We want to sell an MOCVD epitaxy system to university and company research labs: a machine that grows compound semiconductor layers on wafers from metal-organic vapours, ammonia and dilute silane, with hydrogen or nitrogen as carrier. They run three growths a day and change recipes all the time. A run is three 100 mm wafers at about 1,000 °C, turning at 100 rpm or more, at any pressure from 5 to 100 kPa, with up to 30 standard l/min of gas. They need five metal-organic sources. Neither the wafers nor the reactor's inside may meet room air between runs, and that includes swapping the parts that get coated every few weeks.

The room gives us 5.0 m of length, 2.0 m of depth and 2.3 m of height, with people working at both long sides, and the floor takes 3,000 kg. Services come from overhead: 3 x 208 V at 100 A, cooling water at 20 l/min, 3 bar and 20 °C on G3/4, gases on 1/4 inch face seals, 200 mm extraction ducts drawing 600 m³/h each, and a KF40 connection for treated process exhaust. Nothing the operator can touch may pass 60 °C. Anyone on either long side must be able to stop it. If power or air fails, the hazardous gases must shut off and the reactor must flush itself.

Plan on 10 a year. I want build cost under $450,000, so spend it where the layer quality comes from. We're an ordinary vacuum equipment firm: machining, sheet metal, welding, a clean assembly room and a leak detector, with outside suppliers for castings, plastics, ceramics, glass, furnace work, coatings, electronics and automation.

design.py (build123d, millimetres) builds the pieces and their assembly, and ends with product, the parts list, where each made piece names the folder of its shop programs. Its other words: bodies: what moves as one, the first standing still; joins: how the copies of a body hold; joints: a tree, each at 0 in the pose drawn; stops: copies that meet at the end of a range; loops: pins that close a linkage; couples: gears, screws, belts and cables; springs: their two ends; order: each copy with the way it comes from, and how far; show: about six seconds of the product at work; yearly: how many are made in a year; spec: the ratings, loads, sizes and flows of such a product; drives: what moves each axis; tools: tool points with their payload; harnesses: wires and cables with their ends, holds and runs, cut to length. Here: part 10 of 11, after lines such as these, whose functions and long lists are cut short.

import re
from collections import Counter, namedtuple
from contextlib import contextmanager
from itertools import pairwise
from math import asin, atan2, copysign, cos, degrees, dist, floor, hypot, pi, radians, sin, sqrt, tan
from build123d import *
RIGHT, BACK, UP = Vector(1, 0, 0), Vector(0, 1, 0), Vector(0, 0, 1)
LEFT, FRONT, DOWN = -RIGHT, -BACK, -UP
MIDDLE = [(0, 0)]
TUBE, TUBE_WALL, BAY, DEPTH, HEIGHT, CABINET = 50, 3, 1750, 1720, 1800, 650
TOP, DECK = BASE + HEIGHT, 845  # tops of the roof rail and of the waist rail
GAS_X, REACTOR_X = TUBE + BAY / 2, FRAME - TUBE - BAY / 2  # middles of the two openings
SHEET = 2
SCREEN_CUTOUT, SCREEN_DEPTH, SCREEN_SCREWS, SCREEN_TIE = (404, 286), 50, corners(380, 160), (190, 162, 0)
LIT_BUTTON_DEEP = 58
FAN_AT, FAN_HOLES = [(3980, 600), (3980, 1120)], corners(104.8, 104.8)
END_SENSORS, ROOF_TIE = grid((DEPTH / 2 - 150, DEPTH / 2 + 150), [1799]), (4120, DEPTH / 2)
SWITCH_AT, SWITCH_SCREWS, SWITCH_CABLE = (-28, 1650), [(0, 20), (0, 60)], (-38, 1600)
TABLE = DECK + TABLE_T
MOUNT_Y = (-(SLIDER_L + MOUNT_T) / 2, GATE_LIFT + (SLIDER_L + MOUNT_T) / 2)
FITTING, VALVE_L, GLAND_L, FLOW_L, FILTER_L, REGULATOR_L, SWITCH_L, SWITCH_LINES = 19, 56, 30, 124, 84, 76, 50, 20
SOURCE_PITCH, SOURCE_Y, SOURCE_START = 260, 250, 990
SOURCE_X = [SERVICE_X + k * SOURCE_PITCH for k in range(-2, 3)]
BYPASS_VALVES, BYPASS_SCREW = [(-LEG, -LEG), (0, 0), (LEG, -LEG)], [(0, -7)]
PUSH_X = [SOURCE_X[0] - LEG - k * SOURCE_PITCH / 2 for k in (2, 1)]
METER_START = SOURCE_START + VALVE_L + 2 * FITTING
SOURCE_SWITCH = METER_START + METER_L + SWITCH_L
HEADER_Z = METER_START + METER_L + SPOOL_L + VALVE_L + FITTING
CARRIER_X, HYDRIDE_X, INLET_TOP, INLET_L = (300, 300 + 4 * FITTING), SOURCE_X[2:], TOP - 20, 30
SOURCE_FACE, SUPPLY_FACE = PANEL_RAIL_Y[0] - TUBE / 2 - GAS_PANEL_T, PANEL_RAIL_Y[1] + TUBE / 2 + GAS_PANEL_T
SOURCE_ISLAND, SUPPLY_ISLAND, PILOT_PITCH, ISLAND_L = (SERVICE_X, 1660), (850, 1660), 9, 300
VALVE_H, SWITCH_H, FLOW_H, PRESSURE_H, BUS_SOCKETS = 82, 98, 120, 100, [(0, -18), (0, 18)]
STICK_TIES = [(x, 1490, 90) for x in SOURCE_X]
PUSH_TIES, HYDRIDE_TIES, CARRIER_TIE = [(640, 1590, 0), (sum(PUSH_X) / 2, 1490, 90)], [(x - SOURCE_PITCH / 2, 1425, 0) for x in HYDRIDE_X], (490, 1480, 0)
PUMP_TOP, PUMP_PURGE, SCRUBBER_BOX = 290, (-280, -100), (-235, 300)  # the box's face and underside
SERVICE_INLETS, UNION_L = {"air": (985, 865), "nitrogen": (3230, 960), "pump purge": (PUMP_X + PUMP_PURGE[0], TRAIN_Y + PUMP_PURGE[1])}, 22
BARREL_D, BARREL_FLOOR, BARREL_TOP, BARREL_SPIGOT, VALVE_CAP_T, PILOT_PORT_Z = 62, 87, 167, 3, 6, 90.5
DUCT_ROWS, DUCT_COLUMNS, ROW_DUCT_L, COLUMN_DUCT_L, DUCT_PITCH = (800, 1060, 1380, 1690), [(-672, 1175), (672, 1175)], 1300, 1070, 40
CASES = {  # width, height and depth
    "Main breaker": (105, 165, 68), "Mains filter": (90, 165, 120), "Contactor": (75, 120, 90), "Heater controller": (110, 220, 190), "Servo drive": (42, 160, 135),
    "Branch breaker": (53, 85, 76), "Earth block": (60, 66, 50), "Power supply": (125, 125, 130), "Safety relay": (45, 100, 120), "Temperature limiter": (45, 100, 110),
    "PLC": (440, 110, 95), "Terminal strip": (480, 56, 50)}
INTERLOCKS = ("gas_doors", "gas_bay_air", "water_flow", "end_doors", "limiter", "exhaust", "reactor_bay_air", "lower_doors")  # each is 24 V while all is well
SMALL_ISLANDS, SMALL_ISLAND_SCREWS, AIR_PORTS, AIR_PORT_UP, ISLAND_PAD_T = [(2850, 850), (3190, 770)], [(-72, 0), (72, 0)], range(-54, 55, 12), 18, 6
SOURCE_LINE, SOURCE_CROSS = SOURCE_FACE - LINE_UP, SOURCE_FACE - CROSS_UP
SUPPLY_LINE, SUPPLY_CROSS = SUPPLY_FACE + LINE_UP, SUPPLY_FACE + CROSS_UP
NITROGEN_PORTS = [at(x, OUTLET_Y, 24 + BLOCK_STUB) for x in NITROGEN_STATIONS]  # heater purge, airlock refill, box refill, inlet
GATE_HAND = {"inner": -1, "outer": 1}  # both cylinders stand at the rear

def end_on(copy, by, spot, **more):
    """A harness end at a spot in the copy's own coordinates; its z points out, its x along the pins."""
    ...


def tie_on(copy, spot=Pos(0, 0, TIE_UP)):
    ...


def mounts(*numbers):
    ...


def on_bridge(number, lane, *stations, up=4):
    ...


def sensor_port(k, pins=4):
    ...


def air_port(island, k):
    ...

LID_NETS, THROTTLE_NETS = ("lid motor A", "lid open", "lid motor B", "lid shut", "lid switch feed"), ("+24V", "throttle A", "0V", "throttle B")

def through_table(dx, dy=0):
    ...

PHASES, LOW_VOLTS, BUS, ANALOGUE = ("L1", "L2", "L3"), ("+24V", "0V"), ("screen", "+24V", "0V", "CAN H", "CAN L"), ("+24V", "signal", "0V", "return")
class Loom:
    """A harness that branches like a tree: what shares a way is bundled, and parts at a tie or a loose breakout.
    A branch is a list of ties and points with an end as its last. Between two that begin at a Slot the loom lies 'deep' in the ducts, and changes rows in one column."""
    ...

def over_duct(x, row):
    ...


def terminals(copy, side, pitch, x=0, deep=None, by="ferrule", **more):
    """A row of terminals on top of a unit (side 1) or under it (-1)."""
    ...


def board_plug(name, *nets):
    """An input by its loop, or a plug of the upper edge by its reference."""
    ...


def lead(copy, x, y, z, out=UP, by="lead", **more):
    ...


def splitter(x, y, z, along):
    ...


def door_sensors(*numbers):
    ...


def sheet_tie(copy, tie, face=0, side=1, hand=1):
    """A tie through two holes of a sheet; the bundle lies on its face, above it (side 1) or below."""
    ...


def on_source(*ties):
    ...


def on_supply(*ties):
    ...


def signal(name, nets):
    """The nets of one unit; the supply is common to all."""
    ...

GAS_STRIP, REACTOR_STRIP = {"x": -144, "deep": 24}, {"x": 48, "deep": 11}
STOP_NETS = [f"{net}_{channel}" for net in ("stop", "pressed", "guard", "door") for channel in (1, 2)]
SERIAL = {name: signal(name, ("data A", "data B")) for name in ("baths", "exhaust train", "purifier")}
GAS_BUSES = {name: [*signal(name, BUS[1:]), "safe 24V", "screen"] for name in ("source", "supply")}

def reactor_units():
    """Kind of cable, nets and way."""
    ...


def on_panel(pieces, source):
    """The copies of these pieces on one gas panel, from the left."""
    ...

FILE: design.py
def control_wiring():
    """Feeders, safety loops and all that leaves the mounting plate are sheathed cable."""
    loom = Loom("Controls", "Tie mount-13", 1, 58)
    supply, plc_top, plc_low = terminals("Power supply-1", -1, 7, most=1), terminals("PLC-1", 1, 4, x=110), terminals("PLC-1", -1, 4, x=110)
    chains, outputs, limiter = terminals("Safety relay-1", -1, 6), terminals("Safety relay-1", 1, 5), terminals("Temperature limiter-1", -1, 6)
    gas, reactor, motors = (terminals("Terminal strip-2", 1, 6, **place) for place in (GAS_STRIP, REACTOR_STRIP, {"x": 112, "deep": 24}))
    coils = [terminals(f"Contactor-{k}", side, 10, deep=78) for k, side in ((1, -1), (2, 1))]
    wall = [*over_duct(-620, -1), sheet_tie("Screen clamp-1", SCREEN_TIE, -SCREEN_DEPTH - SHEET, -1)]
    stop_switch, sounder, reset, start = ([*wall, lead(copy, 0, 0, z, DOWN, "ferrule", pitch=3.5)] for copy, z in (("Stop switch-1", -48), ("Sounder-1", -35), ("Lit button-1", -LIT_BUTTON_DEEP), ("Lit button-2", -LIT_BUTTON_DEEP)))
    screen, screen_data = ([*over_duct(slot, -1), lead("Touch screen-1", x, 110, -SCREEN_DEPTH, DOWN, by)] for slot, x, by in ((-580, -60, "ferrule"), (-540, -10, "RJ45")))
    fans = [[*over_duct(DUCT_PITCH * ((y - DEPTH // 2) // DUCT_PITCH) + DUCT_PITCH // 2, -1), lead(f"Cabinet fan-{k}", -60, 0, 30, LEFT)] for k, (_, y) in enumerate(FAN_AT, 1)]
    for amps, unit in ((2.7, plc_top), (2, screen), (1.5, board_plug("J1", *LOW_VOLTS)), (3.5, gas), (2, reactor), (0.25, fans[0]), (0.25, fans[1])):
        loom.cable("2x1 cable", amps, LOW_VOLTS, supply, unit)
    buttons, drives_on = terminals("Safety relay-2", -1, 6), terminals("Safety relay-2", 1, 5)
    loom.wire(1.5, 5, LOW_VOLTS, supply, buttons, limiter)
    loom.wire(1, 1.5, ["0V"], limiter, chains)
    for amps, unit in ((1.5, chains), (3.5, plc_low), (0.4, reactor)):
        loom.wire(1, amps, ["drive 24V"], drives_on, unit)
    loom.wire(0.5, 0.05, ["reset 3"], outputs, drives_on)

    # Emergency off: its relay, cabinet stop, rear stop, door stop and back. Process chains: their relay, door switch, interlock board and back
    chain_plug = board_plug("J10", "chain_2", "chain_1", "door_2", "door_1")
    for name, a, b in (("test", buttons, stop_switch), ("rear", stop_switch, reactor), ("pressed", reactor, buttons), ("guard", chains, reactor), ("door", reactor, chain_plug), ("chain", chain_plug, chains)):
        loom.cable("2x0.5 cable", 0.05, [name + "_1", name + "_2"], a, b)
    for k, pair in enumerate(pairwise((outputs, *coils, outputs))):  # both contactors must have dropped before a reset
        loom.wire(0.5, 0.05, [f"reset {k}"], *pair)
    loom.cable("2x0.5 cable", 0.05, ["reset 2", "reset 3"], outputs, reset)
    for k, coil in enumerate(coils, 1):
        loom.wire(0.75, 0.3, [f"coil {k}", "0V"], outputs, coil)
    loom.cable("2x0.5 cable", 0.1, ["safe 24V", "0V"], outputs, terminals("Servo drive-1", 1, 5, deep=60))
    loom.wire(0.75, 1, ["safe 24V"], outputs, gas)
    for net, unit in zip(INTERLOCKS, (gas, gas, gas, None, reactor, reactor, reactor, reactor)):
        if unit:
            kind, common = ("2x0.5 cable", []) if net in ("water_flow", "limiter") else ("3x0.34 cable", ["0V"])
            loom.cable(kind, 0.3, ["loop_feed", net, *common], board_plug(net), unit)
    loom.cable("2x0.5 cable", 0.1, ["chamber_safe", "limiter"], reactor, limiter)
    loom.cable("2x0.5 cable", 0.7, ["floors_dry", "water off"], plc_low, gas)
    loom.in_series("end_doors", board_plug("end_doors"), [*over_duct(20, -1), *mounts(13)], splitter(ROOF_TIE[0] + 60, ROOF_TIE[1], TOP - 25, RIGHT), door_sensors(5, 6))
    states = [net + "_ok" for net in reversed(INTERLOCKS)]
    loom.cable("8x0.14 cable", 0.01, states, board_plug("J11", *states), plc_top)

    for nets, unit in ((["horn", "0V"], sounder), (["reset lamp", "0V"], reset), (["+24V", "start", "start lamp", "0V"], start)):
        loom.cable(f"{len(nets)}x0.5 cable", 0.15, nets, plc_top, unit)
    loom.wire(0.75, 2.5, LID_NETS, plc_low, motors)
    loom.cable("4x0.5 cable", 1, THROTTLE_NETS, plc_low, motors)
    shared = (*LOW_VOLTS, *INTERLOCKS, "screen", "safe 24V", "drive 24V", "loop_feed", *STOP_NETS, "table_air", "lid_sealed", "chamber_safe", "couple +", "couple -")
    for strip, groups in ((gas, [*GAS_BUSES.values(), SERIAL["baths"], SERIAL["exhaust train"]]), (reactor, [nets for _, nets, _ in reactor_units()])):
        for nets in filter(None, ([net for net in nets if net not in shared] for nets in groups)):
            loom.cable("2x0.25 screened cable", 0.02, nets, plc_low, strip) if len(nets) == 2 else loom.wire(0.5, 0.02, nets, plc_low, strip)
    loom.wire(0.5, 0.02, ["lid_sealed"], plc_low, reactor)
    loom.cable("2x0.25 screened cable", 0, ["couple +", "couple -"], limiter, reactor)
    drives = [[lead(f"Heater controller-{k}", x, -70, CASES["Heater controller"][2], by="RJ45", keyed="label") for x in (-25, 25)] for k in (1, 2, 3)]
    ports = [terminals("PLC-1", 1, 0, x, by="RJ45", keyed="label") for x in (-170, -130)]
    loom.cable("Cat6 cable", 0, (), ports[0], screen_data).cable("Cat6 cable", 0, (), ports[1], [*over_duct(140, 1), drives[0][0]])
    yield loom
    for k, ((_, out), (into, *_)) in enumerate(pairwise([*drives, [lead("Servo drive-1", 0, 50, 143, by="RJ45")]]), 1):
        yield Loom(f"Drive bus {k}", "Gland nut-2").cable("Cat6 cable", 0, (), [out], [into])


def pilot_tubes():
    """Air for each valve's actuator. A loom takes its ports side by side on the island."""
    def actuators(source, x):
        valves = [lead(copy, *spot, VALVE_H, by="fitting") for copy in on_panel(("Air valve", "Purge valve", "Header valve", "Push valve", "Bypass block"), source)
                  for spot in (BYPASS_VALVES if copy.startswith("Bypass") else MIDDLE)]
        switches = [lead(copy, 0, y, SWITCH_H, by="fitting") for copy in on_panel(("Run vent valve", "Purge run valve"), source) for y in (-SWITCH_LINES, SWITCH_LINES)]
        return [end for end in valves + switches if abs(end["at"][0] - x) < SOURCE_PITCH / 3]

    def loom_of(name, island, first, ways):
        loom, ports = Loom(name, "Gland nut-2"), lead(f"Valve island-{island}", (first + len(ways) / 2 - 16) * PILOT_PITCH, -40, AIR_PORT_UP, FRONT, "fitting", pitch=PILOT_PITCH)
        for way in ways:
            loom.tube([ports], way)
        return loom
    yield loom_of("Push pilots", 1, 0, [[*on_source(*PUSH_TIES), end] for end in actuators(True, PUSH_TIES[1][0])])
    for k, (x, tie) in enumerate(zip(SOURCE_X, on_source(*STICK_TIES))):
        over_lines = [(x, SOURCE_LINE - 12, HEADER_Z), (x, SOURCE_CROSS - 12, SOURCE_SWITCH), (x, SOURCE_FACE - VALVE_H, METER_START + 80)]
        yield loom_of(f"Source pilots {k + 1}", 1, len(PUSH_X) + 6 * k, [[tie, *over_lines * (end["at"][2] < METER_START), end] for end in actuators(True, x)])
    yield loom_of("Carrier pilots", 2, 30, [[*on_supply(CARRIER_TIE), end] for end in actuators(False, sum(CARRIER_X) / 2)])
    trunk = [stage for tie, x in zip(HYDRIDE_TIES, HYDRIDE_X) for stage in (*on_supply(tie), (x, SUPPLY_CROSS, tie[1]))]
    yield loom_of("Hydride pilots", 2, 6, [[*trunk[:2 * k + 1], end] for k, x in enumerate(HYDRIDE_X) for end in actuators(False, x)])
    nitrogen, air, purge = ([lead(f"Service valve-{k}", 0, 0, -UNION_L, DOWN, "fitting", after="Inlet cap-1")] for k in (1, 2, 3))
    loom, tee = Loom("Pilot air", "Gland nut-2"), [splitter(*SERVICE_INLETS["air"], SOURCE_ISLAND[1] + 80, DOWN)]
    for end in (air, *([lead(f"Valve island-{k}", 0, 0, 0, DOWN, "fitting")] for k in (1, 2))):
        loom.tube(end, tee, 8)
    yield loom
    loom, tee = Loom("Nitrogen supply", "Gland nut-2"), [splitter(*SERVICE_INLETS["nitrogen"], 1350, DOWN)]
    for end in (nitrogen, [lead("Small valve island-2", 40, 35, AIR_PORT_UP, BACK, "fitting")], [end_on("Nitrogen block-1", "fitting", NITROGEN_PORTS[-1])]):
        loom.tube(end, tee, 8)
    yield loom
    yield Loom("Pump purge", "Gland nut-2").tube(purge, [lead("Process pump-1", *PUMP_PURGE, PUMP_TOP + 15, by="fitting")], 8)
    way = [*through_table(-10, -10), *on_bridge(2, -3, 0, -420, up=3), lead("Valve barrel-1", BARREL_D / 2, 0, PILOT_PORT_Z, RIGHT, "fitting")]
    yield Loom("Isolation pilot", "Purifier-1").tube([air_port(2, 0)], way)


def cylinder_looms():
    """Air for the lid's clamps, and the reed switches by which the PLC knows that the lid is clamped and only one gate is open."""
    loom = Loom("Lid clamps", "Tie mount-1")
    ties = [tie_on(f"Tie mount-{k}", Pos(0, 0, 5)) | {"off": UP} for k in (1, 2, 3, 4)]
    trunk = [*ties[:2], (2620, 330, TABLE + 8), ties[2], (2190, 345, TABLE + 8), ties[3]]
    ports = lead("Small valve island-1", sum(AIR_PORTS[:4]) / 4, -35, AIR_PORT_UP, FRONT, "fitting", pitch=AIR_PORTS.step)
    inputs = lead("Small valve island-1", -65, -15, 20, LEFT, "ferrule", pitch=3.5)
    for k, tie in zip((1, 4, 3, 2), ties):
        way = trunk[:trunk.index(tie) + 1]
        loom.tube([ports], [*way, lead(f"Clamp cylinder-{k}", 18, 0, 12, RIGHT, "fitting")])
        loom.cable("2x0.14 cable", 0.01, ["+24V", f"clamp {k} down"], [inputs], [*way, lead(f"Clamp cylinder-{k}", 18, 0, 32, RIGHT)])
    yield loom
    for end, cylinder, island in (("inner", 2, 1), ("outer", 1, 2)):
        switches = lead(f"Gate cylinder-{cylinder}", GATE_HAND[end] * 25, MOUNT_Y[0], 37, RIGHT * GATE_HAND[end])
        inputs = lead(f"Small valve island-{island}", 60, 0, 35, by="M8 4")
        yield Loom(end.capitalize() + " gate switches", "Tie mount-1").cable("4x0.14 cable", 0.01, signal(end + " gate", ("+24V", "up", "0V", "down")), [inputs], [switches])


def door_loom():
    """The stop button and the guard-locking switch of the left reactor door."""
    loom, (x, z) = Loom("Door switches", "@left reactor door"), (REACTOR_X + SWITCH_CABLE[0], SWITCH_CABLE[1])
    loom.cable("6x0.25 cable", 0.2, ("guard_1", "door_1", "guard_2", "door_2", "unlock", "0V"), [lead("Door switch-1", 0, 0, 16, FRONT)], [(x, -8, z), (x, 8, z), *mounts(9, 10, 11, 12), sensor_port(1, 8)])
    return loom.cable("4x0.5 cable", 0.2, ("stop_1", "pressed_1", "stop_2", "pressed_2"), [lead("Stop switch-2", 0, -10, -40, FRONT)], [*mounts(12), sensor_port(2)])
